**Kick-off: desktop companion robot**

We make printable robot kits and sell them through hobby-electronics dealers. They want a 3D-printable desktop humanoid for learners who write their own behaviour for it. Dealers and owners will print spare parts themselves. Plan for 100 robots a year.

**What it does**
- It stands on a desk, sees through one camera, senses distance, makes sounds and shows animations to a user who looks down on it from a chair.
- The head turns at least 50° each way, and from side to side within 2 s. Each arm swings from 25° behind hanging to 80° forward. It needn't walk or hold anything.

**What is fixed**
- Our software runs on the Arduino UNO Q: 68.6 × 53.3 mm, 7 to 24 V input, one USB-C port, an 8 × 13 LED matrix on its top. That matrix is the display.
- Supply is a 12 V mains adapter, with a draw of 34 W at most.
- Owners load software over USB-C without opening the robot.

**Limits**
- At most 340 mm tall, 230 mm wide and 900 g.
- Every printed part fits a 180 mm cube.
- Indoor use, 10 to 35 °C.

**Handling**
- People will pick it up by the head. Nothing may come apart.
- Whatever stands out from the head takes a 5 N sideways push while the robot is held.
- One control on the robot stops all motion. Pressing it with 5 N must not tip the robot over.
- A dealer can replace any electrical part with screwdrivers and small hand tools, without breaking a glued joint.

**Our shop**
We have single-colour desktop printers and no paint shop, yet the robot should be in several colours. One person assembles each robot by hand, and there will be no moulds.

**Design reasoning**

**What the desk and its users ask**

Three driven axes are enough: neck and two shoulders. I estimate 670 g in all (6.6 N), with 275 g in the head and 47 g in each arm. The cases that size things are a lift by the head, 5 N at the highest point of the head, a 5 N press on the stop, and an arm held level.

**Decisions**

1. **The controller lies open in the crown.** The user looks down on the robot, so the matrix faces up from a collar on the head. In the chest, the camera's USB lead and the sensor lead would have to twist with the neck. In the crown they stay in the head, and only six thin cores pass the neck: two for supply, four for signals. The drawback is the controller's own front header, which hides part of the matrix below a viewing angle of about 20°. The collar is cut away at the USB-C socket, so a straight plug reaches it from outside.

2. **Hobby servos drive all three axes.**
   - Neck: friction is 2.7 N × 0.2 × 22 mm = 0.012 N m. The head's inertia is about 0.275 kg × (0.06 m)² = 0.001 kg m², so reaching 120°/s in 0.1 s takes 0.021 N m. The servo stalls at 0.18 N m, and I count a third of that, 0.06, as steady. It has metal gears, because the heavy head shocks them.
   - Shoulders: a level arm needs 0.46 N × 45 mm = 0.021 N m. A 9 g nylon-geared servo gives 0.117 at stall and 0.039 steady.

3. **One frame holds the three servos.** Separate seats in the two shell halves would put the error of the shell joint between the axes. A single PETG bridge, 64.4 mm across its shoulder servo seats, sets all three. It is screwed and dowelled to the torso's back only, and the servos can be centred on the bench.

4. **The neck servo turns the head but doesn't carry it.** With the head fixed straight to the spline, 5 N at an antenna tip, 146 mm higher, gives 0.73 N m. Over a 3 mm spline that is about 240 N. Instead, a neck plate with a 50 mm flange runs on an acetal washer in a groove of the torso. The lip above has a 45 mm opening, so it overlaps the flange by 2.5 mm a side, with 0.4 mm of lift. A keyed driver on the servo horn slides freely in the plate, so neither weight nor lift reaches the servo. A lug on the flange meets stops at 70°, beyond the 60° working range.

5. **The arms hang on their servos.** A close bearing in the shell would have to line up with the servo shaft. The arm's 26 mm journal therefore has 0.8 mm of play a side in the shoulder ring, which only catches knocks.

6. **The stop looks up at 45°, and the soles reach forward.** On soles no longer than the boots, the front foot pads would lie 38 mm ahead of the neck axis. With both arms level the weight moves forward and would leave about 31 mm. A level press at the switch's height of 90 mm would then tip the robot, 6.3 N without the longer soles, at 6.3 × 31 / 90 = 2.2 N. The soles therefore reach 55 mm past the boots' toes and carry the front pads 88 mm ahead. That leaves about 79 mm, and a level press tips the robot at 6.6 × 79 / 90 = 5.8 N. On a sill at 45°, the line of the press meets the desk 59 mm ahead of the axis, inside the pads, so it can't tip the robot. The price is long feet and about 30 g. The rocker cuts the servo supply.

7. **Head and torso split into front and back.** The neck flange can't pass its lip in a one-piece torso. Halves close round it, and round the dovetails of the shoulder rings, which then need no glue. All screws that join the halves enter from behind, so face and chest stay clean. The largest print, the back of the head, is about 152 × 127 × 62 mm.

8. **Each colour is a piece of its own.** Eye and ear rings, emblem, bands and soles are blue prints, glued or screwed to white ones; elbows and thighs are black. Parts that are symmetric serve both sides.

9. **The supply splits in the torso.** The head takes 1.65 A at 12 V. The servos take about 2.2 A if all three stall, from a 5.2 V, 3 A converter, which draws 1.15 A. Together that is 2.8 A × 12 V = 34 W. The power board has a fuse for each branch and measures the servo current, so that the controller can stop the pulses on a stall. Converter, fuses and current sensing aren't in the model yet, and their room and heat have to be checked.

**Making**

- Filament printing for 35 shapes. At 100 robots a year it needs no tooling, and owners can repeat it.
- PLA for shells and trim, with 1.6 mm skins to save mass. Shell halves lie on their parting faces, so the outer skin needs no support.
- PETG for the servo frame, neck plate, neck driver, camera bracket and antennas, which take load or knocks, and for the controller's seat, which gets warm.
- The servo frame prints on its back, so its layers run round the arch. The antennas print lying down, so that they bend along their layers.
- Thrust washer: laser-cut from 1.5 mm acetal sheet.
- Power board: etched FR4 with soldered headers. Plugs with different wiring differ in type or number of ways.
- Bought: servos with horns, controller, camera, distance sensor, buzzer, supply socket, rocker switch, thread-forming screws, M2 screws for the splines, dowels, connectors, foot pads and cable ties.

**Assembly**

1. Fit supply socket, switch and power board in the torso's back.
2. Screw the servos into their frame, centre them, and fit the frame on its dowels.
3. Lay in shoulder rings, washer and neck plate. Thread the neck's leads through the plate's slot and tie them to the frame.
4. Close the chest with four screws from behind.
5. Build the legs, push their posts into the torso and fix each with one screw.
6. Build the arms, push them on their splines and tighten the centre screws.
7. Slide the neck driver with its horn onto the spline and screw it down.
8. Screw the back of the head to the neck plate. Pass the camera's plug up through the slot in the face, then add the face with camera and sensor.
9. Fit seat, controller and plugs, then ears and antennas.

Service runs backwards. The ear rings are glued to the back of the head only, so they don't hold the face.

**Check against the brief**

- Head 50° each way: met, 60°. Side to side in 2 s: met by calculation, about 1.1 s for 120°.
- Arms 25° back, 80° forward: met, 30° and 90°.
- Camera, distance and sound: all three modules sit in the head, but the camera's supply is open (see USB-C).
- Display seen from a chair: to be tested. Eyes 0.2 m above the crown at half a metre just see all of it; lower down, the header hides the front rows. If users sit that low, the seat must tilt toward the face.
- Height 340 mm: met, 303. Width 230 mm: met, about 200 over the antennas.
- Mass 900 g: met by estimate, 670 g, or about 800 g if the prints come out heavy; to be weighed.
- 180 mm cube: met, 152 mm at most.
- 12 V, 34 W: not shown yet. With all servos stalled the sum is 33.6 W, 1% inside the limit, on estimated currents. Measure them; if they are higher, the servo rail needs a current limit.
- USB-C from outside: met, but the camera's plug must be pulled first. That the port feeds the camera while the board runs from its 12 V input is to be tested; if it doesn't, the camera needs a 5 V feed of its own.
- Lift by the head: the flange is captive; the jerk is to be tested, once the neck plate's 3 mm ears and two screws are calculated for it and for the 0.73 N m of decision 4.
- 5 N on the head's projections: the antenna's upper peg sees 5 N × 11.5 mm / 2.65 mm³ = 22 MPa, which solid PETG should stand. The lower peg would see 5 N × 47.5 mm / 4.58 mm³ = 52 MPa if the glue under its foot let go, which PETG may not stand: it must grow from 3.6 to 5 mm (19 MPa). The glued joints are to be tested. Pushed forward or backward there, 0.18 N m / 98 mm = 1.8 N already turns the head against its servo, as far as the stop.
- One stop for all motion: open. It cuts the supply of all three servos, but that gear friction then holds a raised arm is to be tested. If the arm sinks, the shoulder needs a brake.
- 5 N on the stop: met by calculation. Pressed square to its face, the robot can't tip, and a level push tips it at 5.8 N with both arms level.
- Electrical parts replaceable: met, but a servo or the power board needs head, arms, legs and chest off first, and the supply socket is changed together with its soldered lead.
- 35 °C: open. 15 W on the 73 cm² of the board's two faces, at about 10 W/m²K, would run some 200 K above the room, and PLA softens near 60 °C. The controller needs a load limit or a heat sink, then a test at full load over the PLA head. A 41 × 38 mm window below it lets air through.
- Several colours, no paint or moulds: met with 35 single-colour shapes. For 100 a year, the hours of printing and of one person's assembly still have to be added up.
- Supply lead: straight from its socket, a backward pull of 6.6 × 31 / 68 = 3.0 N on it tips the robot, and a little less does with both arms back. Each sole therefore has a 12 mm eye behind the heel, which a straight plug passes. From there the lead runs off at most 13 mm above the desk: tipping then takes 6.6 × 31 / 13 = 16 N, and the robot slides sooner, so a hard tug can still drag it off the desk. Thread the lead through an eye first, and hold the robot when plugging in.

**Trade-off still open**

- About 0.117 N m / 93 mm = 1.3 N at a fingertip overpowers the shoulder servo, and a hard twist can strip its nylon gears. Either metal-geared servos go in, with wider seats in the frame, 21-tooth horns and a current limit on the servo rail, since their higher stall current would pass 34 W, or the buyer agrees to nylon; that answer isn't in yet.

design.py (build123d, millimetres) builds the pieces and their assembly, and ends with product, the parts list, where each made piece names the folder of its shop programs. Its other words: bodies: what moves as one, the first standing still; joins: how the copies of a body hold; joints: a tree, each at 0 in the pose drawn; holds_by: the pair that keeps a setting, or hand, or load; cables: drawn only; order: each copy with the way it comes from, and how far; show: about six seconds of the product at work; in_place: wound, tied or threaded where it sits; yearly: how many are made in a year; spec: the ratings, loads, sizes and flows of such a product; drives: what moves each axis; tools: tool points with their payload. Part 1 of 3:

FILE: design.py
"""Printable desktop companion robot: a turning head with one camera eye, two swinging arms, fixed legs."""
import math
from bisect import bisect
from functools import cache
from itertools import accumulate

from build123d import *


# ---------------------------------------------------------------- printing and fits
WALL = 2.4  # seats, sockets and decks that bear load
THIN_WALL = 2.0  # floors and panels
SKIN = 1.6  # shells: three beads
FIT = 0.2  # a side, where pieces are pushed or glued together
RUN = 0.3  # a side, where a piece lies free in a pocket
LEAD_IN = 0.5
GROOVE, FINE_GROOVE, SOFT_GROOVE, LINE_R = (1.4, 0.7), (1.2, 0.6), (1.6, 0.5), 2.5  # panel lines: width and depth; radius of their corners
RING_GROOVE_R, PANEL_DEPTH = 0.7, 0.6  # lines round the head, sunk panels
FAR = 100  # reaches out of any shell

# ---------------------------------------------------------------- axes and pose
HEAD_Z = 223  # ear and eye axes
HEAD_TURN = 28  # to the robot's left
NECK_RANGE = 60  # each way from straight ahead
SHOULDER_X, SHOULDER_Z = 55, 130  # the upper arm's face, on the shoulder axis
ARM_SWING = 20  # forward of hanging
ARM_BACK, ARM_FORWARD = 30, 90  # from hanging

# ---------------------------------------------------------------- head, about its centre
HEAD_PROFILE = [(0, 61.5), (30, 58.3), (45, 53.8), (57, 49), (66, 44.4), (74.5, 38.8)]  # x, radius
HEAD_END = HEAD_PROFILE[-1][0]
HEAD_FLOOR = -59
HEAD_RINGS = [(58.5, 48.25), (67.5, 43.45)]  # x and radius of the panel lines round the barrel
COLLAR_TOP = 68
COLLAR_SIZE = (55.8, 40.5)  # half width and half depth at the rim
COLLAR_FOOT, COLLAR_FLARE, COLLAR_EDGE, COLLAR_FULL, COLLAR_BLEND = 30, 4.5, 7, 2.15, 3
COLLAR_DIMPLES, COLLAR_DIMPLE_Z, COLLAR_DIMPLE_R = (-37, -17, 5, 37), 57, 3.5  # x of each
COLLAR_PANELS, COLLAR_PANEL_H = ((10.5, 31), (41, 47), (51, 54), (-54, -51)), 11  # x from, x to
COLLAR_HOLES, COLLAR_HOLE_D, COLLAR_HOLE_PITCH = 4, 1.3, 2.6  # a row down the inner edge of the wide panel
FACE_LINE = [(0, 40), (10.5, 40), (13, 43), (47, 43), (54.2, 35.5), (54.2, 10.5), (48.7, 4), (48.7, -7.5), (54.2, -12.5), (54.2, -45)]  # x, z of one half
FACE_LINE_R = 5
CHIN_LINE = [(0, -48.5), (23, -48.5), (30.5, -51.7), (31.5, -55)]
SMILE_HALF, SMILE_TOP, SMILE_LOW, SMILE_DOT = 21, -33, -38.2, 2
EYE_D, EYE_BORE, EYE_FRONT, EYE_SEAT = 43.6, 35.6, 64, 58  # the last two ahead of the centre
EYE_RIM = [(0, 54), (27.5, 54), (23.4, 60.2), (0, 60.2)]  # swelling of the face round the eye
SURROUND_BACK = 53
SURROUND_STEPS = [(16.6, 62.6), (14, 60.5), (11.5, 58.7), (9.3, 57), (7.3, 55.5)]  # inner radius, face
EAR_PROFILE = [(38.8, 0), (38.8, 2.8), (37.2, 3.4), (31.5, 8.4), (24, 12.4), (21.9, 12.4)]  # radius, height over the head's end
EAR_VENTS, EAR_VENT_AT, EAR_VENT, EAR_VENT_LEAN = 28, (30, 9.2), (9, 4.2, 2.2), 33  # places round the ring; radius, height; length, width, depth
EAR_CAP_SEAT = 10.5
EAR_CAP_PROFILE = [(21.7, 0), (21.3, 5.6), (12, 7.6), (11.5, 8.2), (0, 9)]
ANTENNA_AT, ANTENNA_LEAN = (8.2, 34.5), 18.5  # socket's face: out from the head's end, above the ear axis
ANTENNA_FOOT_D, ANTENNA_D, ANTENNA_L = 10, 4.8, 36
TIP_D, TIP_L = 6.6, 11.5
SEAT_SIZE, SEAT_R, SEAT_FLOOR = (76, 60), 8, 61  # depth
SEAT_RIM, SEAT_CHEEK, SEAT_CHEEK_W, SEAT_CHEEK_R = 70.5, 73.8, 6, 5.5

# ---------------------------------------------------------------- torso
# z, half width, chest depth, back depth, fullness of chest and back
TORSO_ROWS = [(45.5, 6, 4, 4, 2, 2), (47.5, 17, 11.5, 13, 2, 2.3), (55, 31, 22.5, 27, 2.1, 2.8), (65, 39.5, 30.5, 34.5, 2.2, 3.1), (77, 43, 34.5, 37, 2.3, 3),
              (89, 44.5, 38.5, 39, 2.4, 2.7), (99, 46.5, 42.5, 41.5, 2.4, 2.5), (109, 49, 46, 43.5, 2.4, 2.4), (120, 50, 47.5, 44.5, 2.4, 2.4), (130, 50, 47.3, 44.5, 2.4, 2.45),
              (140, 48.8, 44.6, 43.3, 2.25, 2.5), (150, 45.2, 38.7, 40.3, 2.1, 2.55), (157, 39.3, 31.8, 35.5, 2.05, 2.5), (163, 30, 25, 28, 2, 2.3)]
TORSO_TOP = TORSO_ROWS[-1][0]
NECKLINE = [[(0, 159), (29, 157.6), (34.5, 154.5), (37.5, 143.5), (35.5, 142.5)], [(0, 154.5), (19.5, 154.3), (22.5, 152), (25, 144.5)]]  # x, z of one half
BELT_LINE = [(0, 77.4), (20.5, 77.4)]
HIP_LINE, HIP_LINE_TURN = [(-7.8, 77.4), (-4.5, 80.4), (6.5, 86.8), (18.5, 90), (32, 91), (38, 90.5)], 45  # on from the belt line round the hip, seen from that angle
BELLY_LINES = [[(0, 71.2), (13, 71.2), (14.5, 67), (9.5, 55)], [(0, 65.2), (7.2, 65.2), (4.5, 56.5)]]
SHOULDER_LINE_R = 25.5
FLANK_LINE = [(-32, 137), (-32, 122), (-25.5, 110), (-12, 102), (12, 102), (25.5, 110), (31, 122), (30, 137)]  # y, z
EMBLEM_HIGH, EMBLEM_BACK = 1.4, 40.4  # above the chest; its flat back ahead of the centre
EMBLEM_LOBE = [(0.7, 147.7), (9.6, 147.7), (10.6, 141), (17.5, 138.5), (20.6, 130.5), (18.6, 124), (19, 114), (11.6, 110.3), (8.8, 104.8), (0.7, 104.8)]
EMBLEM_TRACKS = {1: [[(7, 132.5), (13, 132.5), (13, 143)], [(9.3, 124), (9.3, 119), (-2, 119)]],
                 -1: [[(6.5, 135.5), (-2, 135.5)], [(7.6, 126.8), (12.6, 126.8), (12.6, 123), (22, 123)], [(5.8, 116.2), (-2, 116.2)]]}  # each starts at its pad
EMBLEM_R, TRACK_W, TRACK_PAD_D = 6, 1.8, 4.2
RING_D, RING_FACE_D, RING_SEAT, RING_FACE = 42, 40, 43, SHOULDER_X - 0.6  # shoulder ring: diameters, from x, to x

# ---------------------------------------------------------------- arms
# along the shoulder axis from the arm's face: x, y from, y to, z from, z to
UPPER_ARM_ROWS = [(0, -18.6, 18.6, -19, 19), (5, -18.8, 19.5, -23, 20.6), (13, -18, 18.5, -27, 18), (21, -15.8, 16, -28, 11.8), (27, -12.3, 12.3, -26, 4), (31, -7.3, 7, -21, -4), (32.3, -2.8, 2.5, -15.5, -9.5)]
ELBOW = Location((17.5, -0.6, -14), (165, 14, 0))  # the upper arm's end, z toward the hand
FOREARM = Location((19, -1.9, -19.8), (151, 10, 0))  # top of the upper band, z toward the hand, x outward
SHOULDER_CREASE = [(4, 7), (6.5, 16.5), (19, 8), (22.5, -1)]  # x, z
ELBOW_D = 27
FOREARM_PROFILE = [(15, 3.6), (16.1, 14), (16.2, 27.5)]  # radius, z
BAND_D, CUFF_D, CUFF_END = 29.6, 32.8, 32
FOREARM_SCREWS = (14.5, 21.5)  # z
WRIST_D = 19
# from the cuff: z, palm side, back, heel, thumb side, fullness
PALM_ROWS = [(2.5, -8.4, 8.4, -8.4, 8.4, 2), (6, -9, 9.3, -12, 10.3, 2.2), (11.5, -7.5, 10.8, -20, 14, 2.8), (18, -4.5, 12, -23.5, 17.5, 3.4), (23, -1, 12.3, -23.5, 19.3, 3.8), (25, 0.8, 11, -22, 18.2, 3.6)]
HAND_PLATE = [(-12, 9), (6, 9), (11, 22.5), (-19.5, 22.5)]  # y, z: armour on the back of the hand
HAND_PLATE_HIGH = 1
PALM_HOLLOW, PALM_HOLLOW_RISE = [(-14, 4.5), (-4, 4.5), (4, 18.5), (-19.5, 18.5), (-19, 12)], 0.7  # y, z inside the palm; its walls rise outward
HAND_SEAM = [(0.5, 6), (3.2, 12.5), (3.8, 20.5)]  # x, z: from the wrist past the thumb
FINGER_RINGS, THUMB_RINGS, RING_LINE = (3,), (3.5, 6.5), 0.5  # lines round the first bone, from its joint; their depth
FINGER_D, THUMB_D, KNUCKLE_GAP = 9.6, 10.4, 0.3
FINGERS = [[(6, 13.3, 22), (7.5, 14, 31), (4, 14.5, 38)], [(6, -1.2, 22), (7.2, -1.2, 32), (2.5, -1.2, 39)], [(5.6, -16, 21), (5.2, -16.5, 29), (0.2, -17, 35)]]  # root, joint, tip
THUMB = [(-1.5, 5.5, 10.5), (-5, 15, 20.5), (-7.3, 19, 29)]

# ---------------------------------------------------------------- legs
HIP = Pos(29.3, -1, 69) * Rot(Z=-15) * Rot(Y=130)  # the torso's hip face, z toward the thigh, x down the slope
HIP_BALL_D, HIP_BALL_AT = 40, 8
HIP_TRIM_PROFILE = [(27.7, 0), (28.2, 4), (23.6, 9.4), (20.2, 9.4)]  # radius, height
HIP_DIMPLES, HIP_DIMPLE_AT, HIP_DIMPLE_D, HIP_DIMPLE_LEAN = (82, 103, 126), (26.3, 6.2), 4.2, 50  # degrees from the crotch; radius, height
FOOT = Pos(53.5, -8, 0) * Rot(Z=19)  # the toe points to -y
BOOT_TOP = Location((-5.6, 14.6, 37.6), (-13.5, -6, 0))  # on the foot
BOOT_TOP_SIZE = (20.8, 25.4)  # half width, half length
BOOT_BASE, BOOT_BASE_Y, BOOT_FULL = (27, 33.5), 7.5, 2.3
TOE_CAP, TOE_CAP_Y = (25, 25, 20), -11  # half axes
BOOT_BAND_H, BOOT_BAND_TAPER, THIGH_FOOT = 5, 1, (17.6, 22.2)
THIGH_WAIST, THIGH_TOP = ((43, 4, 52), (16.5, 21.5)), ((39, 0.5, 64), (15.5, 16.5))  # centre, half axes
KNEE_PAD_AT, KNEE_PAD = (46, -14.5, 54), (7, 5.5, 6.5)
BOOT_SIDE_LINES = [[(-4.5, 37), (-4.5, 25.5), (5, 13.5), (30, 16.5)], [(-4.5, 25.5), (-10, 23.5), (-11.5, 28), (-7.5, 36.5)]]  # y, z
BOOT_FRONT_LINES = [[(-18, 25), (-10, 28.3), (-2, 29.3), (7, 28.3), (14, 25)], [(-2.5, 29.3), (-4, 40.5)]]  # x, z
BOOT_TOP_LINE = [(-21.5, 36.3), (-14, 39.3), (-5, 40.3), (3, 40.3), (10, 39.3)]  # x, z: under the band
ANKLES = [Location((-24.9, 12.5, 26.5), (0, -88, 0)), Location((17.5, 12.5, 27), (0, 69, 0))]  # seats of the inner and the outer ring
ANKLE_PROFILE = [(8.2, 0), (8.2, 3.2), (5.6, 3.7), (5.2, 5.2), (3.3, 5.2)]
SOLE_SIZE, SOLE_Y, SOLE_FULL = (30, 41.5), 2.5, 2.4
SOLE_TOE = 94  # the sole's reach ahead of its widest place, so that a level press on the stop doesn't tip the robot
HEEL_EYE_D, HEEL_EYE_Y, HEEL_EYE_T = 12, 52, 5  # passes the straight plug of the supply lead
SOLE_UNDER, SOLE_FLOOR, SOLE_RIM, HEEL_RIM, HEEL_STEP, HEEL_LEAN = 0.6, 5.8, 7.2, 10.5, 0.7, 0.3

# ---------------------------------------------------------------- screws: thread-forming pan heads (d, length)
SHELL_SCREW, BOARD_SCREW, SERVO_SCREW, HORN_SCREW, FOREARM_SCREW = (2.9, 9.5), (2.2, 6.5), (2, 8), (1.4, 5), (2.2, 13)
SPLINE_SCREW_D, NECK_SCREW_L, SHOULDER_SCREW_L = 2, 5, 8  # ISO 7045 M2, into the servo's output
GRIP = 3  # under the head of a shell screw
BOSS_D, WELL_D, SMALL_BOSS_D = 7, 9.2, 6  # round a pilot hole, round a sunk head, under a board
DOWEL_D, DOWEL_L = 3, 10  # ISO 2338
PCB = 1.6

# ---------------------------------------------------------------- micro servo and its horns, z = 0 under the tabs
SERVO_L, SERVO_W, SERVO_DOWN, SERVO_UP, SERVO_BOSS_H = 23.1, 11.7, 15, 7, 4
SERVO_TABS, SERVO_TAB_T, SERVO_HOLE_PITCH, SERVO_HOLE_D = 31.75, 1.5, 27.4, 2.03
SERVO_CORNER, SERVO_IDLER, SERVO_SHAFT_L = (5, 3.6), (6, 4.6), 6.5  # bevel where the lead leaves; idler cover: offset, diameter
SERVO_GEAR = (9, 2)  # the output gear, which the case's cover holds in
SERVO_MID = (SERVO_W - SERVO_L) / 2
SERVO_PLAY = 0.25
SPLINE, SPLINE_H, SPLINE_THREAD = (4.67, 4.2, 20), 3, 5  # spline: over the teeth, at their roots, their number
SPLINE_TOP = SERVO_UP + SERVO_BOSS_H + SPLINE_H
HORN_HUB_D, HORN_SOCKET, HORN_T = 6.9, 2.5, 1.3
HORN_Z = SPLINE_TOP - HORN_SOCKET
DISC_HORN_D, DISC_HORN_H, DISC_HORN_HOLES = 19.6, 3.9, (7.4, 3.2)  # holes: distance, pitch
CROSS_HORN_L, CROSS_HORN_W, CROSS_HORN_H, CROSS_HORN_HOLES = 19.4, 3.9, 4.3, (4.2, 6, 7.8)
SERVO_STALL, GEARED_STALL, SERVO_SPEED = 0.117, 0.18, 400  # N m with nylon and with metal gears, degrees a second, at 4.8 V
# the neck's metal-geared servo has the MG90S case and spline
GEARED_L, GEARED_W, GEARED_DOWN, GEARED_UP = 22.8, 12.2, 15.9, 6.8
GEARED_TABS, GEARED_TAB_T, GEARED_HOLE_PITCH, GEARED_LEAD_H = 32.3, 2.5, 27.8, 4  # the lead leaves the end face that high
GEARED_MID = (GEARED_W - GEARED_L) / 2
GEARED_SPLINE, GEARED_SPLINE_TOP = (4.8, 4.3, 21), GEARED_UP + SERVO_BOSS_H + SPLINE_H
GEARED_HORN_Z = GEARED_SPLINE_TOP - HORN_SOCKET

# ---------------------------------------------------------------- neck and shoulders
NECK_SERVO_Z, SHOULDER_SERVO_X = 143, 32.2
NECK_HUB_D, NECK_FLANGE_D, NECK_FLANGE_T, NECK_DECK = 44, 50, 2.4, 9.5
WASHER_BORE, WASHER_T = 38, 1.5
NECK_PLAY, NECK_LIFT = 0.5, 0.4  # round the hub and its flange; over the flange, in the torso's groove
NECK_GROOVE = WASHER_T + NECK_FLANGE_T + NECK_LIFT
NECK_HORN_TOP = NECK_SERVO_Z + GEARED_HORN_Z + DISC_HORN_H
NECK_FACE, NECK_TOP = NECK_SERVO_Z + GEARED_SPLINE_TOP + 1, 174  # the neck plate's thrust face, which passes over the spline, and its top
NECK_FLOOR = 8  # of the neck plate: the length of bore that the driver slides in
DRIVER_D, DRIVER_H, DRIVER_WELL_D, DRIVER_KEY = 20, 10, 6, (6, 16)  # key: width, reach
NECK_EAR_X, NECK_EAR_D = 27, 7
NECK_STOP, NECK_LUG_R, NECK_LUG_ARC = NECK_RANGE + 10, 28, 14  # the stops lie half a spline tooth beyond the range
NECK_SLOT_R, NECK_SLOT_W, NECK_SLOT_ARC = 14.8, 5.6, 2 * NECK_STOP + 50  # its ends stay clear of the leads at both stops
JOURNAL_D, JOURNAL_FLOOR, ACCESS_D = 26, 2, 4.8
SHOULDER_PLAY = 0.8  # a side: the servo carries the arm, and the ring only catches a knock
RING_NECK_D, RING_BARB, RING_TAIL = 33, 1.2, 3.2  # the ring's dovetail, which the torso's halves close round: neck, flare, length
RING_OFFSET = 7.2  # ahead of its place, where the dovetail passes the back half and the bore passes the servo
SHOULDER_HORN_TOP = SHOULDER_SERVO_X + HORN_Z + CROSS_HORN_H - SHOULDER_X  # from the arm's face
ARM_FACE_WALL = 2.5
FRAME_FRONT, FRAME_BACK, FRAME_NOSE, FRAME_FOOT = -9, 11.5, -24, 106.5
FRAME_BRIDGE, FRAME_LEG, FRAME_SADDLE_W = 4, 7, 18
FRAME_EARS, FRAME_EAR_D = [(16, 147.5), (24, 101)], 9  # x, z
FRAME_DOWEL, FRAME_DOWEL_SINK, FRAME_LUG = (35.5, SHOULDER_Z), 3.5, (7, 5.2)  # x, z; depth in the frame; diameter and thickness of its lug
TIE_AT, TIE_BAR, TIE_STRAP, TIE_HEAD = (8.3, 147), 3.6, (2.5, 1), (4.5, 4, 4.5)  # x and z of the bar that the neck's leads are tied to; cable tie 2.5 x 100

# ---------------------------------------------------------------- inside the limbs
ELBOW_SPIGOT_D, ELBOW_SPIGOT_L, PEG_D, KEY_FLAT = 22, 5, 14, 1.5
FOREARM_POCKET, FOREARM_HEAD_SINK = (11.1, 4, 280), 2.4  # radius, width, degrees; depth of the screw seats
POST_X, POST_SIZE, POST_TOP, POST_SCREW_Z = 26, (14, 10), 86, 79
THIGH_SINK, THIGH_SCREW_Y, THIGH_CAP = 1.2, 13, 4  # the last is the wall that the post stands on
BOOT_DECK, BOOT_WINDOW = THIGH_SINK + GRIP, (28, 18)
SOLE_SCREWS, SOLE_PADS, SOLE_SKIN = [(0, -22), (14, 26), (-14, 26)], [(8, -82), (-8, -82), (9, 36), (-9, 36)], SOLE_UNDER + SKIN
PAD_D, PAD_H = 8, 2
ANKLE_GRIP = 2

# ---------------------------------------------------------------- inside the torso
TORSO_BOSSES, TORSO_DOWELS = [(30, 149), (36, 96)], [(43, 104)]  # x, z
TORSO_WEBS, DOWEL_WEBS, FRAME_WEBS, HIP_WEB, WEB_L = (40, 0), (-45,), (90, -23), -25, 30  # ribs from the bosses to the wall: degrees up from level; length
LIP_BREAK = (2.6, 0.9)  # width and depth
PANEL_T, PANEL_R = 2, 3
INLET_AT, INLET_WELL_D = (29, 68), 18  # y, z
SWITCH_AT, SWITCH_LEAN, SWITCH_SILL = (31, 90), 45, (22, 8)  # y, z; the sill looks up, so that a finger presses the robot onto its feet; its width, and its depth behind the switch
INLET_D, INLET_FLATS, INLET_FLANGE, INLET_L, INLET_NUT = 12, 11, (13.8, 2), 14, (14, 4.3)  # DC socket 5.5 x 2.5, M12
INLET_MOUTH, INLET_PIN_D, INLET_TAG, INLET_TAG_PITCH = (6.3, 10), 2.45, (2.2, 0.4, 4.5), 4  # tags along y: sleeve, centre pin, switch
SWITCH_RIM, SWITCH_CUT, SWITCH_DEPTH, SWITCH_TILT, SWITCH_TAB, SWITCH_TAB_PITCH = (15, 10.5, 1.5), (13.5, 8.5), 10.5, 11, (0.8, 2.8, 6), 5
POWER_BOARD_SIZE, POWER_BOARD_R, POWER_HOLE_PITCH, POWER_HOLE_D = (60, 36), 3, (52, 28), 2.7
VH_PITCH, VH_HOLE_D = 3.96, 1.7  # JST VH header
XH_PITCH = 2.5  # JST XH header
POWER_BOARD_Y, POWER_BOARD_Z = 30, 124
# connectors on the power board, mated: place of the middle; length, width, height
INLET_PLUG_AT, SWITCH_PLUG_AT, HEAD_PLUG_AT, SIGNAL_PLUG_AT = (-17, -11.5), (9, -12.5), (-9, 13.5), (12, 13.5)
SERVO_PLUGS_AT = [(18.3, 2.5), (18.3, -4.5), (18.3, -11.5)]  # neck, left, right
VH2, XH2, XH3, XH4, SERVO_PLUG = (7.9, 8.5, 14), (7.4, 5.8, 9.8), (9.9, 5.8, 9.8), (12.4, 5.8, 9.8), (7.7, 5.8, 14)

# ---------------------------------------------------------------- inside the head
HEAD_BOSSES, HEAD_DOWELS = [(58, 33), (58, -33)], [(45, -49)]  # x, z
EAR_BORE, EAR_LIP, EAR_KEY_W = 66, (1.8, 1.6), 6  # lip: width, height
EAR_INSIDE = [(19.2, EAR_CAP_SEAT), (19.2, 8.8), (22.5, 8.8), (29.5, 5.2), (35, 2), (35, 0)]
SOUND_HOLE_D = 2
ANTENNA_PEG, TIP_PEG = (3.6, 5), (3, 6)  # diameter, length
SURROUND_FLANGE = (41, 2)
CAMERA_Y, CAMERA_SIZE, CAMERA_HOLES, CAMERA_HOLDER, LENS_D, LENS_L = -33, 32, 28, (16, 9), 14, 21
HOLDER_HOLES, HOLDER_LUG = 20, (4, 4.6)  # M12 lens holder: pitch of its screws; width and height of their lugs
BRACKET_T, BRACKET_STANDOFF, BRACKET_EAR_X = 3, 2.6, 27
RANGER_Z, RANGER_SIZE, RANGER_HOLES, RANGER_CHIP, RANGER_WINDOW = -13, (21, 10.6), 16, (4.4, 2.4, 1), (7.6, 4.6)
MODULE_Y = 40
BUZZER_Z, BUZZER_SIZE, BUZZER_HOLES, BUZZER_CAN = -18, (41, 25.4), (32, 16), (12, 4)
INLET_CORE_D, SUPPLY_CORE_D, SERVO_CORE_D, SIGNAL_CORE_D, QWIIC_CORE_D = 1.8, 1.3, 1.2, 0.9, 0.6  # AWG 18 for JST VH; 22, 26 and 28 for XH and the 2.54 plugs; 30 for SH
QWIIC, PH4, CAMERA_PLUG_Y = (6, 6, 3), (10, 4.5, 8), -10  # JST SH and PH sockets with their plugs
SEAT_HOLES, SEAT_WINDOW, TRAY_POCKETS = (50, 28), (41, 38), (46, 38)  # pockets: their lengths along the sides of the tray
# Arduino UNO outline, holes and headers, about the middle of the board; the digital header lies ahead
UNO_SIZE, UNO_R, UNO_Z, UNO_HOLE_D = (68.6, 53.3), 1.5, 66.8, 3.2
UNO_HOLES = [(20.3, 24.1), (19.1, -24.1), (-31.7, 19.1), (-31.7, -8.9)]
PITCH, HEADER_H, HEADER_Y, HEADER_PIN = 2.54, 8.5, 24.1, 1
UNO_HEADERS = [(4.1, -1, 10), (-20.3, -1, 8), (-2.53, 1, 8), (-22.85, 1, 6), (27.5, -1, 4)]  # x, side, pins
UNO_CHIPS = [(8, -6, 12, 12, 1.2), (8, 10, 11, 10, 1), (23, 4, 6, 6, 1), (-14, -12, 7, 7, 1)]  # x, y, length, width, height
UNO_RADIO, UNO_USB_Y, USB_SOCKET = (24, 14.5, 12, 10, 2), -11.4, (9, 3.2, 7.4)
MATRIX_AT, MATRIX_PITCH, MATRIX_DOTS = (-14, 7), 2.1, (13, 8)
USB_PLUG, USB_TONGUE = (6, 12, 10.5), (8.25, 2.4, 6.5)  # USB-C, angled down
CONTACT_GRIP = 0.04  # a socket's springs stand in by this
USB_MOUTH, USB_PULL, USB_CLEAR = UNO_SIZE[0] / 2 + 1, USB_TONGUE[2] + 0.3, 3.8  # x of the socket's mouth; the plug's way out; room under its middle for any USB-C plug (12.35 x 6.5)
UNO_QWIIC_Y, PIN_PLUG_X, PIN_PLUG_Y = 4, -16.5, 31.8
PIN_PLUG_WAYS = ("A3", "A2", "A1", "A0", "key", "VIN", "GND")  # the key fills the gap between the analogue and the power header
PIN_PLUG_L = len(PIN_PLUG_WAYS) * PITCH


# ================================================================ places
LOW = (Align.CENTER, Align.CENTER, Align.MIN)
HIGH = (Align.CENTER, Align.CENTER, Align.MAX)
FORWARD, BACKWARD, DOWN = Rot(X=90), Rot(X=-90), Rot(X=180)  # z along -y, +y, -z
OUTWARD = Plane((0, 0, 0), (0, 0, 1), (1, 0, 0)).location  # z along +x, x up
UP, SINK, AHEAD, BEHIND, LEFT, RIGHT = (0, 0, 1), (0, 0, -1), (0, -1, 0), (0, 1, 0), (1, 0, 0), (-1, 0, 0)
FRONT, BACK = -1, 1


def other_side(place):
    """The same place on the robot's right, for a mirrored piece or one that is symmetric about its own XZ plane."""
    plane = Plane(place)
    return Plane(*(Vector(-v.X, v.Y, v.Z) for v in (plane.origin, plane.x_dir, plane.z_dir))).location


def pair(place):
    return [place, other_side(place)]


def both_sides(points):
    return [(side * x, z) for x, z in points for side in (1, -1)]


def corners(pitch, z=0.0):
    return [Pos(x, y, z) for x, y in both_sides([(pitch[0] / 2, pitch[1] / 2), (pitch[0] / 2, -pitch[1] / 2)])]


# on the floor; a screw's place is under its head, with z toward the driver
HEAD = Pos(Z=HEAD_Z) * Rot(Z=HEAD_TURN)
NECK_PLATE = Pos(Z=NECK_FACE) * Rot(Z=HEAD_TURN)
NECK_DRIVER = Pos(Z=NECK_HORN_TOP) * Rot(Z=HEAD_TURN)
NECK_SERVO = Pos(Z=NECK_SERVO_Z) * Rot(Z=90)
NECK_OUTPUT = Pos(Z=NECK_SERVO_Z) * Rot(Z=HEAD_TURN)
SHOULDER_SERVOS = pair(Pos(SHOULDER_SERVO_X, 0, SHOULDER_Z) * OUTWARD)
SHOULDER_RINGS = pair(Pos(RING_SEAT, 0, SHOULDER_Z) * OUTWARD)
SHOULDER = Pos(SHOULDER_X, 0, SHOULDER_Z)
HIPS = pair(HIP)
FEET = [FOOT, other_side(FOOT) * Rot(Z=180)]
THIGH = FOOT * BOOT_TOP
ON_BOOT = THIGH.inverse()
POWER_BOARD = Pos(0, POWER_BOARD_Y, POWER_BOARD_Z) * FORWARD
INLET, SWITCH = Pos(0, *INLET_AT) * BACKWARD, Pos(0, *SWITCH_AT) * Rot(X=-SWITCH_LEAN)
TORSO_SCREWS = [Pos(x, GRIP, z) * BACKWARD for x, z in both_sides(TORSO_BOSSES)]
HIP_SCREWS = [Pos(x, POST_SIZE[1] / 2 + GRIP, z) * BACKWARD for x, z in both_sides([(POST_X, POST_SCREW_Z)])]
FRAME_SCREWS = [Pos(x, FRAME_BACK - GRIP, z) * FORWARD for x, z in both_sides(FRAME_EARS)]
FRAME_DOWELS = [Pos(x, FRAME_BACK, z) for x, z in both_sides([FRAME_DOWEL])]
TIES = [Pos(x, FRAME_BACK, z) for x, z in both_sides([TIE_AT])]
POWER_SCREWS = [POWER_BOARD * p for p in corners(POWER_HOLE_PITCH, PCB)]
NECK_TAB_SCREWS = [NECK_SERVO * Pos(GEARED_MID + way * GEARED_HOLE_PITCH / 2, 0, GEARED_TAB_T) for way in (1, -1)]
TAB_SCREWS = [servo * Pos(SERVO_MID + way * SERVO_HOLE_PITCH / 2, 0, SERVO_TAB_T) for servo in SHOULDER_SERVOS for way in (1, -1)]
HORN_SCREWS = [NECK_OUTPUT * Pos(way * DISC_HORN_HOLES[0], 0, GEARED_HORN_Z + DISC_HORN_H - HORN_T) * DOWN for way in (1, -1)]

# on the head
EAR = Pos(X=HEAD_END) * OUTWARD
CAMERA = Pos(Y=CAMERA_Y + PCB) * FORWARD
BRACKET = Pos(Y=CAMERA_Y - BRACKET_STANDOFF - BRACKET_T) * BACKWARD
SURROUND = Pos(Y=-SURROUND_BACK) * FORWARD
RANGER = Pos(0, -SURROUND_BACK, RANGER_Z) * BACKWARD
BUZZER = Pos(0, MODULE_Y, BUZZER_Z) * FORWARD
UNO = Pos(Z=UNO_Z)
USB = UNO * Pos(USB_MOUTH, UNO_USB_Y, PCB + USB_SOCKET[1] / 2)
HEAD_SCREWS = [Pos(x, GRIP, z) * BACKWARD for x, z in both_sides(HEAD_BOSSES)]
NECK_SCREWS = [Pos(x, -GRIP, z) * FORWARD for x, z in both_sides([(NECK_EAR_X, NECK_TOP - NECK_EAR_D / 2 - HEAD_Z)])]
BRACKET_SCREWS = [BRACKET * Pos(way * BRACKET_EAR_X, 0, BRACKET_T) for way in (1, -1)]
CAMERA_SCREWS = [CAMERA * DOWN * p for p in corners((CAMERA_HOLES, CAMERA_HOLES))]
HOLDER_SCREWS = [Pos(X=way * HOLDER_HOLES / 2) * DOWN for way in (1, -1)]  # on the camera
RANGER_SCREWS = [RANGER * Pos(way * RANGER_HOLES / 2, 0, PCB) for way in (1, -1)]
MODULE_SCREWS = [BUZZER * p for p in corners(BUZZER_HOLES, PCB)[::3]]
SEAT_SCREWS = corners(SEAT_HOLES, SEAT_FLOOR + THIN_WALL)
UNO_SCREWS = [UNO * Pos(x, y, PCB) for x, y in UNO_HOLES]

# on an ear, a forearm, a foot and a thigh
ANTENNA = Pos(ANTENNA_AT[1], 0, ANTENNA_AT[0]) * Rot(Y=90 - ANTENNA_LEAN)
WRIST = Pos(Z=CUFF_END)
PEG_SCREWS = [Pos(FOREARM_HEAD_SINK - FOREARM_PROFILE[1][0], 0, z) * Rot(Y=-90) for z in FOREARM_SCREWS]
PEG_GRIP = FOREARM_PROFILE[1][0] - FOREARM_HEAD_SINK - PEG_D / 2 + KEY_FLAT
PEGS_MEET = sum(FOREARM_SCREWS) / 2
SOLE_GRIP = WALL
FOOT_SCREWS = [Pos(x, y, SOLE_FLOOR - SOLE_GRIP) * DOWN for x, y in SOLE_SCREWS]
THIGH_SCREWS = [Pos(0, way * THIGH_SCREW_Y, -BOOT_DECK) * DOWN for way in (1, -1)]


# ================================================================ shapes that several pieces share
def whole_line(half):
    """A panel line that starts on the centre line, with its mirror image."""
    return [(-x, z) for x, z in half[:0:-1]] + half[1:]


def oval(x0, x1, y0, y1, front=2.0, back=None):
    """A closed curve in that box; its fullness is 2 for an ellipse and grows toward a square."""
    points = []
    for k in range(24):
        s, c = math.sin(k * math.pi / 12), math.cos(k * math.pi / 12)
        n = back if back and c > 0 else front
        r = (abs(s) ** n + abs(c) ** n) ** (-1 / n)
        points.append(Vector((x0 + x1) / 2 - (x1 - x0) / 2 * r * s, (y0 + y1) / 2 + (y1 - y0) / 2 * r * c))
    start = Vector(points[1].X - points[0].X, 0)
    return Wire([Edge.make_spline([*points, points[0]], [start, start], parameters=list(range(25)), scale=False)])


def centred(half_axes, grow=0.0, full=2.0):
    a, b = (v + grow for v in half_axes)
    return oval(-a, a, -b, b, full)


def flowing(rows, count=300):
    """Close rows on curves that pass through the given ones and never overshoot them."""
    steps = [math.hypot(b[0] - a[0], max(abs(v - u) for u, v in zip(a[1:5], b[1:5]))) for a, b in zip(rows, rows[1:])]
    rates = [[(v - u) / h for u, v in zip(a, b)] for a, b, h in zip(rows, rows[1:], steps)]
    slopes = [rates[0], *([2 * p * q / (p + q) if p * q > 0 else 0 for p, q in zip(a, b)] for a, b in zip(rates, rates[1:])), rates[-1]]
    run, out = [0, *accumulate(steps)], []
    for i in range(count + 1):
        k = min(bisect(run, i * run[-1] / count), len(steps)) - 1
        t, h = (i * run[-1] / count - run[k]) / steps[k], steps[k]
        out.append([(1 + 2 * t) * (1 - t) ** 2 * a + t * (1 - t) ** 2 * h * p + t * t * (3 - 2 * t) * b + t * t * (t - 1) * h * q for a, b, p, q in zip(rows[k], rows[k + 1], slopes[k], slopes[k + 1])])
    return out


def body(rows, wall=0.0, span=(-math.inf, math.inf), at=Plane.XY, sections=16):
    """A smooth solid through rows (z, x0, x1, y0, y1, fullness); with wall, the room inside it between the heights of span."""
    fine, kept = flowing(rows), []
    for k, row in enumerate(fine):
        a, b = fine[max(k - 8, 0)], fine[min(k + 8, len(fine) - 1)]
        row = [row[0], *(row[i] + (wall if i % 2 else -wall) * math.hypot(1, (b[i] - a[i]) / (b[0] - a[0])) for i in range(1, 5)), *row[5:]]
        if span[0] <= row[0] <= span[1] and min(row[2] - row[1], row[4] - row[3]) > 4:
            kept.append(row)
    picked = [kept[round(i * (len(kept) - 1) / (sections - 1))] for i in range(sections)]
    return Solid.make_loft([at.offset(row[0]) * oval(*row[1:]) for row in picked])


def ellipsoid(half_axes, grow=0.0):
    a, b, c = (v + grow for v in half_axes)
    return Solid.make_sphere(1).rotate(Axis.Z, 90).transform_geometry(Matrix([[a, 0, 0, 0], [0, b, 0, 0], [0, 0, c, 0]]))


def rounded_line(points, radius, closed=False):
    """Straight lines through the points, each corner rounded as far as its sides allow."""
    points, edges = [Vector(p) for p in points], []
    corners = list(zip([points[-1], *points], points, [*points[1:], points[0]]))
    arcs = []
    for a, b, c in corners if closed else corners[1:-1]:
        u, v = (a - b).normalized(), (c - b).normalized()
        half = math.radians(u.get_angle(v)) / 2
        cut = min(radius / math.tan(half), 0.45 * (a - b).length, 0.45 * (c - b).length)
        arcs.append((b + u * cut, b + (u + v).normalized() * cut * (1 - math.sin(half)) / math.cos(half), b + v * cut))
    last = arcs[-1][2] if closed else points[0]
    for arc in arcs:
        edges += [Edge.make_line(last, arc[0]), Edge.make_three_point_arc(*arc)]
        last = arc[2]
    return Wire(edges if closed else [*edges, Edge.make_line(last, points[-1])])


def stroke(points, width, radius):
    """The outline of a line of that width through the points."""
    if len(points) == 2:
        a, b = map(Vector, points)
        with BuildSketch() as straight:
            with Locations((a + b) / 2):
                SlotCenterToCenter((b - a).length, width, rotation=math.degrees(math.atan2(b.Y - a.Y, b.X - a.X)))
        return straight.face()
    face = Face(rounded_line(points, radius).offset_2d(width / 2))
    return face if face.normal_at().Z > 0 else -face


def groove(skin, plane, line, size=GROOVE):
    """What a panel line takes away: a blunt V, square to the skin where the line falls on it along the plane's normal."""
    count = max(8, round(line.length / 1.5))
    rays = [Axis(plane.from_local_coords(line @ (k / count)), plane.z_dir) for k in range(count + 1)]
    hits = [max(found, key=lambda hit: hit[0].dot(plane.z_dir)) for found in map(skin.find_intersection_points, rays) if found]
    sections = []
    for k, (at, out) in enumerate(hits):
        across = out.cross(hits[min(k + 1, len(hits) - 1)][0] - hits[max(k - 1, 0)][0]).normalized()
        sections.append([at + across * u * size[0] / 2 + out * v * size[1] for u, v in ((-0.5, -1), (0.5, -1), (1.25, 0.5), (-1.25, 0.5))])
    run = [0, *accumulate((b[0] - a[0]).length for a, b in zip(hits, hits[1:]))]
    rails = [Edge.make_spline(list(points), parameters=run) for points in zip(*sections)]
    walls = [Face.make_surface_from_curves(a, b) for a, b in zip(rails, rails[1:] + rails[:1])]
    return Solid(Shell([*walls, *(Face(Wire.make_polygon(end)) for end in (sections[0], sections[-1]))]))


def turned(profile, radius=0.0, corners=()):
    """A solid of revolution about z through points (r, z); the corners listed are rounded."""
    with BuildPart() as solid:
        with BuildSketch(Plane.XZ) as section:
            Polygon(*profile, align=None)
            if corners:
                fillet([section.vertices().sort_by_distance(profile[k])[0] for k in corners], radius)
        revolve()
    return solid.part


@cache
def barrel(wall=0.0):
    """The head's barrel about the ear axis, or the room inside it."""
    line = [(-x, r) for x, r in HEAD_PROFILE[:0:-1]] + HEAD_PROFILE
    curve = Edge.make_spline([Vector(p) for p in line])
    line = [curve.position_at(k / 12) + curve.tangent_at(k / 12).rotate(Axis.Z, -90) * wall for k in range(13)]
    with BuildPart() as solid:
        with BuildSketch():
            with BuildLine():
                Spline(*line)
                Polyline(line[-1], (line[-1].X, 0), (line[0].X, 0), line[0])
            make_face()
        revolve(axis=Axis.X)
    return solid.part


@cache
def collar(wall=0.0):
    """The crown collar, or the room inside it."""
    edge, rim = COLLAR_EDGE - wall, COLLAR_TOP - COLLAR_EDGE
    rings = [(rim + edge * math.sin(t), -wall - edge * (1 - math.cos(t))) for t in map(math.radians, (0, 20, 40, 60, 80))]
    with BuildPart() as solid:
        add(Solid.make_loft([Pos(Z=z) * centred(COLLAR_SIZE, grow, COLLAR_FULL) for z, grow in ((COLLAR_FOOT, COLLAR_FLARE - wall), rings[0])]))
        add(Solid.make_loft([Pos(Z=z) * centred(COLLAR_SIZE, grow, COLLAR_FULL) for z, grow in [*rings[:-1], (COLLAR_TOP - wall, rings[-1][1])]]))
    return solid.part


def on_collar(x, side=FRONT):
    """The point of the collar's wall at the height of its dimples."""
    flare = COLLAR_FLARE * (COLLAR_TOP - COLLAR_EDGE - COLLAR_DIMPLE_Z) / (COLLAR_TOP - COLLAR_EDGE - COLLAR_FOOT)
    a, b = (v + flare for v in COLLAR_SIZE)
    return Vector(x, side * b * (1 - abs(x / a) ** COLLAR_FULL) ** (1 / COLLAR_FULL), COLLAR_DIMPLE_Z)


def off_collar(x, side, out):
    """That far out from the collar's wall, square to it."""
    along = (on_collar(x + 1, side) - on_collar(x - 1, side)).normalized()
    return on_collar(x, side) - along.cross(Vector(UP)) * side * out


@cache
def torso_body(wall=0.0):
    rows = [(z, -a, a, -chest, back, *full) for z, a, chest, back, *full in TORSO_ROWS]
    return body(rows, wall, (rows[0][0] + max(wall, 0), TORSO_TOP), sections=22)


@cache
def upper_arm_body(wall=0.0):
    return body(UPPER_ARM_ROWS, wall, (ARM_FACE_WALL if wall else 0, UPPER_ARM_ROWS[-1][0] - wall), Plane.YZ, 14)


def boot_shaft(wall=0.0):
    """The boot's shaft, or the room inside it; like the toe cap, it reaches under the sole's floor."""
    return Solid.make_loft([Pos(0, BOOT_BASE_Y, SOLE_FLOOR - 0.5) * centred(BOOT_BASE, -wall, BOOT_FULL), BOOT_TOP * centred(BOOT_TOP_SIZE, -wall)])


def toe_cap(wall=0.0):
    return Pos(0, TOE_CAP_Y, SOLE_FLOOR - 1) * ellipsoid((*TOE_CAP[:2], TOE_CAP[2] + 1), -wall)


def boot_print(grow):
    """The outline that the boot stands on."""
    with BuildSketch() as outline:
        with Locations((0, BOOT_BASE_Y)):
            add(Face(centred(BOOT_BASE, grow, BOOT_FULL)))
        with Locations((0, TOE_CAP_Y)):
            Ellipse(TOE_CAP[0] + grow, TOE_CAP[1] + grow)
    return outline.sketch


def thigh_body(wall=0.0):
    """Hip ball and column, on the boot's top, or the room inside them."""
    rings = [Pos(Z=BOOT_BAND_H) * centred(THIGH_FOOT, -wall), *(ON_BOOT * Pos(at) * Rot(FOOT.orientation) * centred(size, -wall) for at, size in (THIGH_WAIST, THIGH_TOP))]
    with BuildPart() as solid:
        add(Solid.make_loft(rings))
        add(Solid.make_loft([Pos(Z=-THIGH_SINK - wall) * centred(THIGH_FOOT, -wall), rings[0]]))
        with Locations(ON_BOOT * HIP * Pos(Z=HIP_BALL_AT) * Rot(Y=-90, Z=90)):
            Sphere(HIP_BALL_D / 2 - wall)
        split(bisect_by=Plane(ON_BOOT * HIP).offset(wall))
    return solid.part


def finger(root, joint, tip, d, rings):
    """Two bones with a ball between them; lines run round the first."""
    root, joint, tip = Vector(root), Vector(joint), Vector(tip)
    first, second = (joint - root).length - KNUCKLE_GAP, (tip - joint).length + d / 2
    r = d / 2 + KNUCKLE_GAP
    lines = [point for back in rings for point in ((r, first - back + RING_LINE), (r - RING_LINE, first - back), (r, first - back - RING_LINE))]
    with BuildPart() as bones:
        with Locations(Plane(root, z_dir=joint - root).location):
            add(turned([(0, first), (r, first), *lines, (r, 0), (0, 0)], 1.2, [1]))
        with Locations(Plane(joint, z_dir=tip - joint).location):
            add(turned([(0, KNUCKLE_GAP), (d / 2 - 1, KNUCKLE_GAP), (d / 2, KNUCKLE_GAP + 1), (d / 2, second), (0, second)], 0.42 * d, [3]))
        with Locations(joint):
            Sphere(0.44 * d)
    return bones.part


def bore(d, depth, lead=LEAD_IN):
    """A hole down from z = 0, with a lead-in."""
    return turned([(0, 0), (d / 2 + lead, 0), (d / 2, -lead), (d / 2, -depth), (0, -depth)])


def pilot(screw, grip):
    """The hole in which a screw forms its thread; the head bears on z = 0."""
    d, length = screw
    return Pos(Z=-grip) * bore(0.8 * d, length - grip + 1, 0.12 * d)


def well_radius(screw):
    return 0.95 * screw[0] + 2 * FIT


def screw_way(screw, grip, well=0.0):
    """The clearance hole under a screw's head, and the well that the head is sunk in."""
    shank, head = screw[0] / 2 + FIT, well_radius(screw)
    return turned([(0, -grip), (shank, -grip), (shank, 0), *([(head, 0), (head, well), (0, well)] if well else [(0, 0)])])


def keyed_peg(d, length, grow=0.0):
    """A peg up from z = 0 with a flat toward -x; with grow, the socket that takes it."""
    r = d / 2 + grow
    with BuildPart() as peg:
        if grow:
            add(turned([(0, 0), (r + LEAD_IN, 0), (r, LEAD_IN), (r, length), (0, length)]))
        else:
            add(turned([(0, 0), (r, 0), (r, length - LEAD_IN), (r - LEAD_IN, length), (0, length)]))
        split(bisect_by=Plane.YZ.offset(KEY_FLAT - r))
    return peg.part


def sector(radius, arc):
    """A slice of a disc, about +y."""
    with BuildSketch() as piece:
        with BuildLine():
            rim = CenterArc((0, 0), radius, 90 - arc / 2, arc)
            Polyline(rim @ 1, (0, 0), rim @ 0)
        make_face()
    return piece.sketch


def driver_outline(grow=0.0):
    """The neck driver with its key toward the face; with grow, the bore that it slides in, where the key has half that play."""
    width, reach = DRIVER_KEY
    with BuildSketch() as outline:
        Circle(DRIVER_D / 2 + grow)
        RectangleRounded(width + grow, reach + 2 * grow, 1, align=(Align.CENTER, Align.MAX))
    return outline.sketch


def mirrored(piece):
    """The right-hand piece of a left-hand one."""
    with BuildPart() as right:
        mirror(piece, about=Plane.XZ)
    return right.part


# ================================================================ head
@cache
def head_skin():
    """The outside of the head, with the panel lines that both halves carry."""
    with BuildPart() as panels:
        for a, b in (map(on_collar, ends) for ends in COLLAR_PANELS):
            with BuildSketch(Plane((a + b) / 2 - Vector(0, 0, 1), b - a, (b - a).cross(Axis.Z.direction))):
                RectangleRounded((b - a).length, COLLAR_PANEL_H, 1)
        extrude(amount=WALL, both=True)
        add([collar(PANEL_DEPTH), barrel(-COLLAR_BLEND / 2)], mode=Mode.SUBTRACT)
    with BuildPart() as skin:
        add([barrel(), collar()])
        fillet(skin.edges().sort_by(SortBy.LENGTH)[-1], COLLAR_BLEND)
        add(panels.part, mode=Mode.SUBTRACT)
        with Locations(*[off_collar(x, side, COLLAR_DIMPLE_R - GROOVE[1]) for x in COLLAR_DIMPLES for side in (FRONT, BACK)]):
            Sphere(COLLAR_DIMPLE_R, mode=Mode.SUBTRACT)
        with BuildSketch():
            for x, r in HEAD_RINGS:
                with Locations((x, r), (-x, r)):
                    Circle(RING_GROOVE_R)
        revolve(axis=Axis.X, mode=Mode.SUBTRACT)
        split(bisect_by=Plane.XY.offset(HEAD_FLOOR))
    return skin.part

def head_half(side, skin, bosses):
    """Half of the head: the skin less the room, in which the bosses stand, with the openings for neck, ears and seat."""
    with BuildPart() as room:
        add(barrel(SKIN))
        add(collar(SKIN))
        with BuildSketch(Plane.XZ.offset(side)):
            Rectangle(2 * (HEAD_END - WALL), 2 * FAR)
        extrude(amount=-side * FAR, mode=Mode.INTERSECT)
        with Locations((0, 0, NECK_TOP - NECK_EAR_D - FIT - HEAD_Z)):  # floor round the neck
            Cylinder(NECK_HUB_D / 2 + 2 * WALL, FAR, align=HIGH, mode=Mode.SUBTRACT)
        with BuildSketch(Plane.XY.offset(SEAT_FLOOR - SKIN)):  # tray under the seat, drawn out to the wall at its corners and round the USB plug
            Rectangle(*(v + 2 * (FIT + SKIN) for v in SEAT_SIZE))
            with GridLocations(*(v + FAR for v in TRAY_POCKETS), 2, 2):
                Rectangle(FAR, FAR)
            with Locations((0, UNO_USB_Y)):
                Rectangle(FAR, USB_PLUG[1] + 2 * WALL, align=(Align.MIN, Align.CENTER))
        extrude(amount=FAR, mode=Mode.SUBTRACT)
        with Locations(*SEAT_SCREWS):
            Cylinder(SMALL_BOSS_D / 2, BOARD_SCREW[1] + 2, align=HIGH, mode=Mode.SUBTRACT)
        with BuildSketch(Plane.XZ):
            with Locations(*both_sides(HEAD_BOSSES)):
                Circle((WELL_D if side == BACK else BOSS_D) / 2)
            with Locations(*both_sides(HEAD_DOWELS)):
                Circle(BOSS_D / 2 + LEAD_IN)
        extrude(amount=FAR, both=True, mode=Mode.SUBTRACT)
        add(bosses, mode=Mode.SUBTRACT)
    with BuildPart() as half:
        add(skin)
        split(bisect_by=Plane.XZ, keep=Keep.TOP if side == FRONT else Keep.BOTTOM)
        add(room.part, mode=Mode.SUBTRACT)
        with Locations((0, 0, HEAD_FLOOR)):
            Cylinder(NECK_HUB_D / 2 + FIT, NECK_DECK * 3, mode=Mode.SUBTRACT)
        with Locations(*pair(EAR)):
            Cylinder(EAR_BORE / 2, 3 * WALL, mode=Mode.SUBTRACT)
        with BuildSketch(Plane.XY.offset(SEAT_FLOOR)):
            RectangleRounded(*(v + 2 * FIT for v in SEAT_SIZE), SEAT_R + FIT)
        extrude(amount=FAR, mode=Mode.SUBTRACT)
        with BuildSketch(Plane.XY.offset(SEAT_FLOOR - 2 * WALL)):
            add(crown_ways())
        extrude(amount=FAR, mode=Mode.SUBTRACT)
        with Locations(*SEAT_SCREWS):
            add(pilot(BOARD_SCREW, THIN_WALL), mode=Mode.SUBTRACT)
        with Locations(*HEAD_SCREWS):
            add(screw_way(SHELL_SCREW, GRIP, FAR) if side == BACK else pilot(SHELL_SCREW, GRIP), mode=Mode.SUBTRACT)
        with Locations(*[Pos(x, 0, z) * Rot(X=90 * side) for x, z in both_sides(HEAD_DOWELS)]):
            add(bore(DOWEL_D + FIT, DOWEL_L / 2 + FIT), mode=Mode.SUBTRACT)
    return half.part


def crown_ways():
    """The air window under the controller and the ways for its three leads."""
    with BuildSketch() as ways:
        RectangleRounded(*SEAT_WINDOW, 4)
        with Locations((UNO_SIZE[0] / 2, UNO_USB_Y)):
            RectangleRounded(USB_PLUG[0] + USB_PULL + 1.5, USB_PLUG[1] + 1.5, 1, align=(Align.MIN, Align.CENTER))
        with Locations((-UNO_SIZE[0] / 2 - QWIIC[0] + 1, UNO_QWIIC_Y)):
            RectangleRounded(2 * QWIIC[0] - 1, QWIIC[1] + 2, 1)
        with Locations((PIN_PLUG_X, PIN_PLUG_Y - 0.5)):
            RectangleRounded(PIN_PLUG_L + 1, 2 * PITCH, 1)
    return ways.sketch


def make_head_front():
    smile = Edge.make_three_point_arc((-SMILE_HALF, SMILE_TOP), (0, SMILE_LOW), (SMILE_HALF, SMILE_TOP))
    with BuildPart() as skin:
        add(head_skin())
        for line, size in ((rounded_line(whole_line(FACE_LINE), FACE_LINE_R), GROOVE), (rounded_line(whole_line(CHIN_LINE), LINE_R), FINE_GROOVE), (smile, GROOVE)):
            add(groove(barrel(), Plane.XZ, line, size), mode=Mode.SUBTRACT)
        with Locations(FORWARD):
            add(turned(EYE_RIM))
    pad = SURROUND_BACK + SURROUND_FLANGE[1]
    with BuildPart() as bosses:
        with Locations(FORWARD * Pos(Z=pad)):
            Cylinder(EYE_D / 2 + WALL, FAR, align=LOW)
        with Locations(*[p * Pos(Z=-BRACKET_T) for p in BRACKET_SCREWS]):
            Cylinder(BOSS_D / 2, FAR, align=HIGH)
    with BuildPart() as front:
        add(head_half(FRONT, skin.part, bosses.part))
        with Locations(FORWARD * Pos(Z=EYE_SEAT)):
            Cylinder(EYE_D / 2 + FIT, FAR, align=LOW, mode=Mode.SUBTRACT)
        with Locations(FORWARD * Pos(Z=pad) * DOWN):
            add(bore(EYE_BORE, FAR), mode=Mode.SUBTRACT)
        with Locations(FORWARD * Pos(-SMILE_HALF, SMILE_TOP, SURROUND_BACK)):  # the dot that ends the smile
            Cylinder(SMILE_DOT / 2, EYE_BORE / 2, mode=Mode.SUBTRACT)
        with BuildSketch(Plane.XZ.offset(COLLAR_SIZE[1] - WALL)):
            with Locations((COLLAR_PANELS[0][0] + COLLAR_HOLE_D, COLLAR_DIMPLE_Z - 1)):
                with GridLocations(0, COLLAR_HOLE_PITCH, 1, COLLAR_HOLES):
                    Circle(COLLAR_HOLE_D / 2)
        extrude(amount=2 * WALL, mode=Mode.SUBTRACT)
        with Locations(USB * Pos(Z=-USB_CLEAR)):  # a straight plug reaches the socket over the collar
            Box(FAR, USB_PLUG[1] + 1.5, FAR, align=(Align.MIN, Align.CENTER, Align.MIN), mode=Mode.SUBTRACT)
        with Locations(*BRACKET_SCREWS):
            add(pilot(SHELL_SCREW, BRACKET_T), mode=Mode.SUBTRACT)
    return front.part


def make_head_back():
    with BuildPart() as bosses:
        with Locations(*NECK_SCREWS):
            Cylinder(BOSS_D / 2 + LEAD_IN, FAR, align=HIGH)
        with Locations(*[p * Pos(Z=-PCB) for p in MODULE_SCREWS]):
            Cylinder(SMALL_BOSS_D / 2, FAR, align=HIGH)
    with BuildPart() as lip:  # locates and clocks an ear ring, and leaves the front half free
        add(turned([(EAR_BORE / 2, 0), (EAR_BORE / 2 + EAR_LIP[0], 0), (EAR_BORE / 2 + EAR_LIP[0], EAR_LIP[1] - LEAD_IN), (EAR_BORE / 2 + EAR_LIP[0] - LEAD_IN, EAR_LIP[1]), (EAR_BORE / 2, EAR_LIP[1])]))
        with Locations((EAR_BORE / 2, 0)):
            Box(EAR_KEY_W * 2, EAR_KEY_W + 2 * FIT, FAR, mode=Mode.SUBTRACT)
    with BuildPart() as back:
        add(head_half(BACK, head_skin(), bosses.part))
        with Locations(*pair(EAR)):
            add(lip.part)
        split(bisect_by=Plane.XZ, keep=Keep.BOTTOM)
        with Locations(*NECK_SCREWS):
            add(pilot(SHELL_SCREW, GRIP), mode=Mode.SUBTRACT)
        with Locations(*MODULE_SCREWS):
            add(pilot(BOARD_SCREW, PCB), mode=Mode.SUBTRACT)
    return back.part


def make_eye_ring():
    high = EYE_FRONT - EYE_SEAT
    return turned([(EYE_BORE / 2, 0), (EYE_D / 2 - LEAD_IN, 0), (EYE_D / 2, LEAD_IN), (EYE_D / 2, high), (EYE_BORE / 2, high)], 1.9, [3, 4])


def make_lens_surround():
    radius, steps = EYE_BORE / 2 - FIT, []
    for r, face in SURROUND_STEPS:
        steps += [(radius, face - SURROUND_BACK), (r, face - SURROUND_BACK)]
        radius = r - LEAD_IN
    flange, thick = SURROUND_FLANGE[0] / 2, SURROUND_FLANGE[1]
    with BuildPart() as surround:
        add(turned([(SURROUND_STEPS[-1][0] + LEAD_IN, 0), (flange, 0), (flange, thick), (EYE_BORE / 2 - FIT, thick), *steps, (SURROUND_STEPS[-1][0], LEAD_IN)]))
        with BuildSketch():  # the distance sensor's window, black on black
            with Locations((0, RANGER_Z)):
                RectangleRounded(*RANGER_WINDOW, 1)
        extrude(amount=FAR, mode=Mode.SUBTRACT)
        with Locations(*[SURROUND.inverse() * p for p in RANGER_SCREWS]):
            add(pilot(BOARD_SCREW, PCB), mode=Mode.SUBTRACT)
    return surround.part


def make_camera_bracket():
    with BuildPart() as bracket:
        with BuildSketch():
            RectangleRounded(CAMERA_HOLES + SMALL_BOSS_D + 2, CAMERA_HOLES + SMALL_BOSS_D + 2, SMALL_BOSS_D / 2 + 1)
            SlotCenterToCenter(2 * BRACKET_EAR_X, WELL_D)
            RectangleRounded(HOLDER_HOLES + HOLDER_LUG[0] + 2, CAMERA_HOLDER[0] + 4, 2, mode=Mode.SUBTRACT)
        extrude(amount=BRACKET_T)
        with Locations(*corners((CAMERA_HOLES, CAMERA_HOLES), BRACKET_T)):
            Cylinder(SMALL_BOSS_D / 2, BRACKET_STANDOFF, align=LOW)
        with Locations(*[BRACKET.inverse() * p for p in CAMERA_SCREWS]):
            add(pilot(BOARD_SCREW, PCB), mode=Mode.SUBTRACT)
        with Locations(*[BRACKET.inverse() * p for p in BRACKET_SCREWS]):
            add(screw_way(SHELL_SCREW, BRACKET_T), mode=Mode.SUBTRACT)
    return bracket.part


def make_ear_ring():
    length, width, depth = EAR_VENT
    places = [Rot(Z=k * 360 / EAR_VENTS) * Pos(EAR_VENT_AT[0], 0, EAR_VENT_AT[1]) for k in range(2, EAR_VENTS - 1)]
    with BuildPart() as vent:
        with BuildSketch(Plane(Rot(Y=EAR_VENT_LEAN))):
            SlotOverall(length, width)
        extrude(amount=depth, both=True)
        with Locations((-depth / 2, 0)):
            Cylinder(SOUND_HOLE_D / 2, EAR_VENT_AT[1], align=HIGH)
    with BuildPart() as ring:
        add(turned([*EAR_PROFILE, (EAR_PROFILE[-1][0], EAR_CAP_SEAT), *EAR_INSIDE], 1, [1, 4]))
        with Locations((EAR_BORE / 2, 0)):  # key
            Box(EAR_KEY_W, EAR_KEY_W, 2 * EAR_LIP[1] + 1, align=LOW)
        with Locations(ANTENNA):
            Cylinder(ANTENNA_FOOT_D / 2 - FIT, ANTENNA_PEG[1] + WALL, align=HIGH)
            Cylinder(ANTENNA_FOOT_D / 2 + FIT, ANTENNA_FOOT_D, align=LOW, mode=Mode.SUBTRACT)
            add(bore(ANTENNA_PEG[0] + 2 * FIT, ANTENNA_PEG[1] + LEAD_IN), mode=Mode.SUBTRACT)
        with Locations(*places):
            add(vent.part, mode=Mode.SUBTRACT)
    return ring.part


def make_ear_cap():
    r, top = EAR_CAP_PROFILE[0][0], EAR_CAP_PROFILE[-1][1]
    inside = [(0, top - SKIN - 0.3), (r - SKIN - 2, EAR_CAP_PROFILE[1][1] - SKIN + 0.3), (r - THIN_WALL, 1.5), (r - THIN_WALL, 0)]
    return turned([*EAR_CAP_PROFILE, *inside], 2.5, [1])
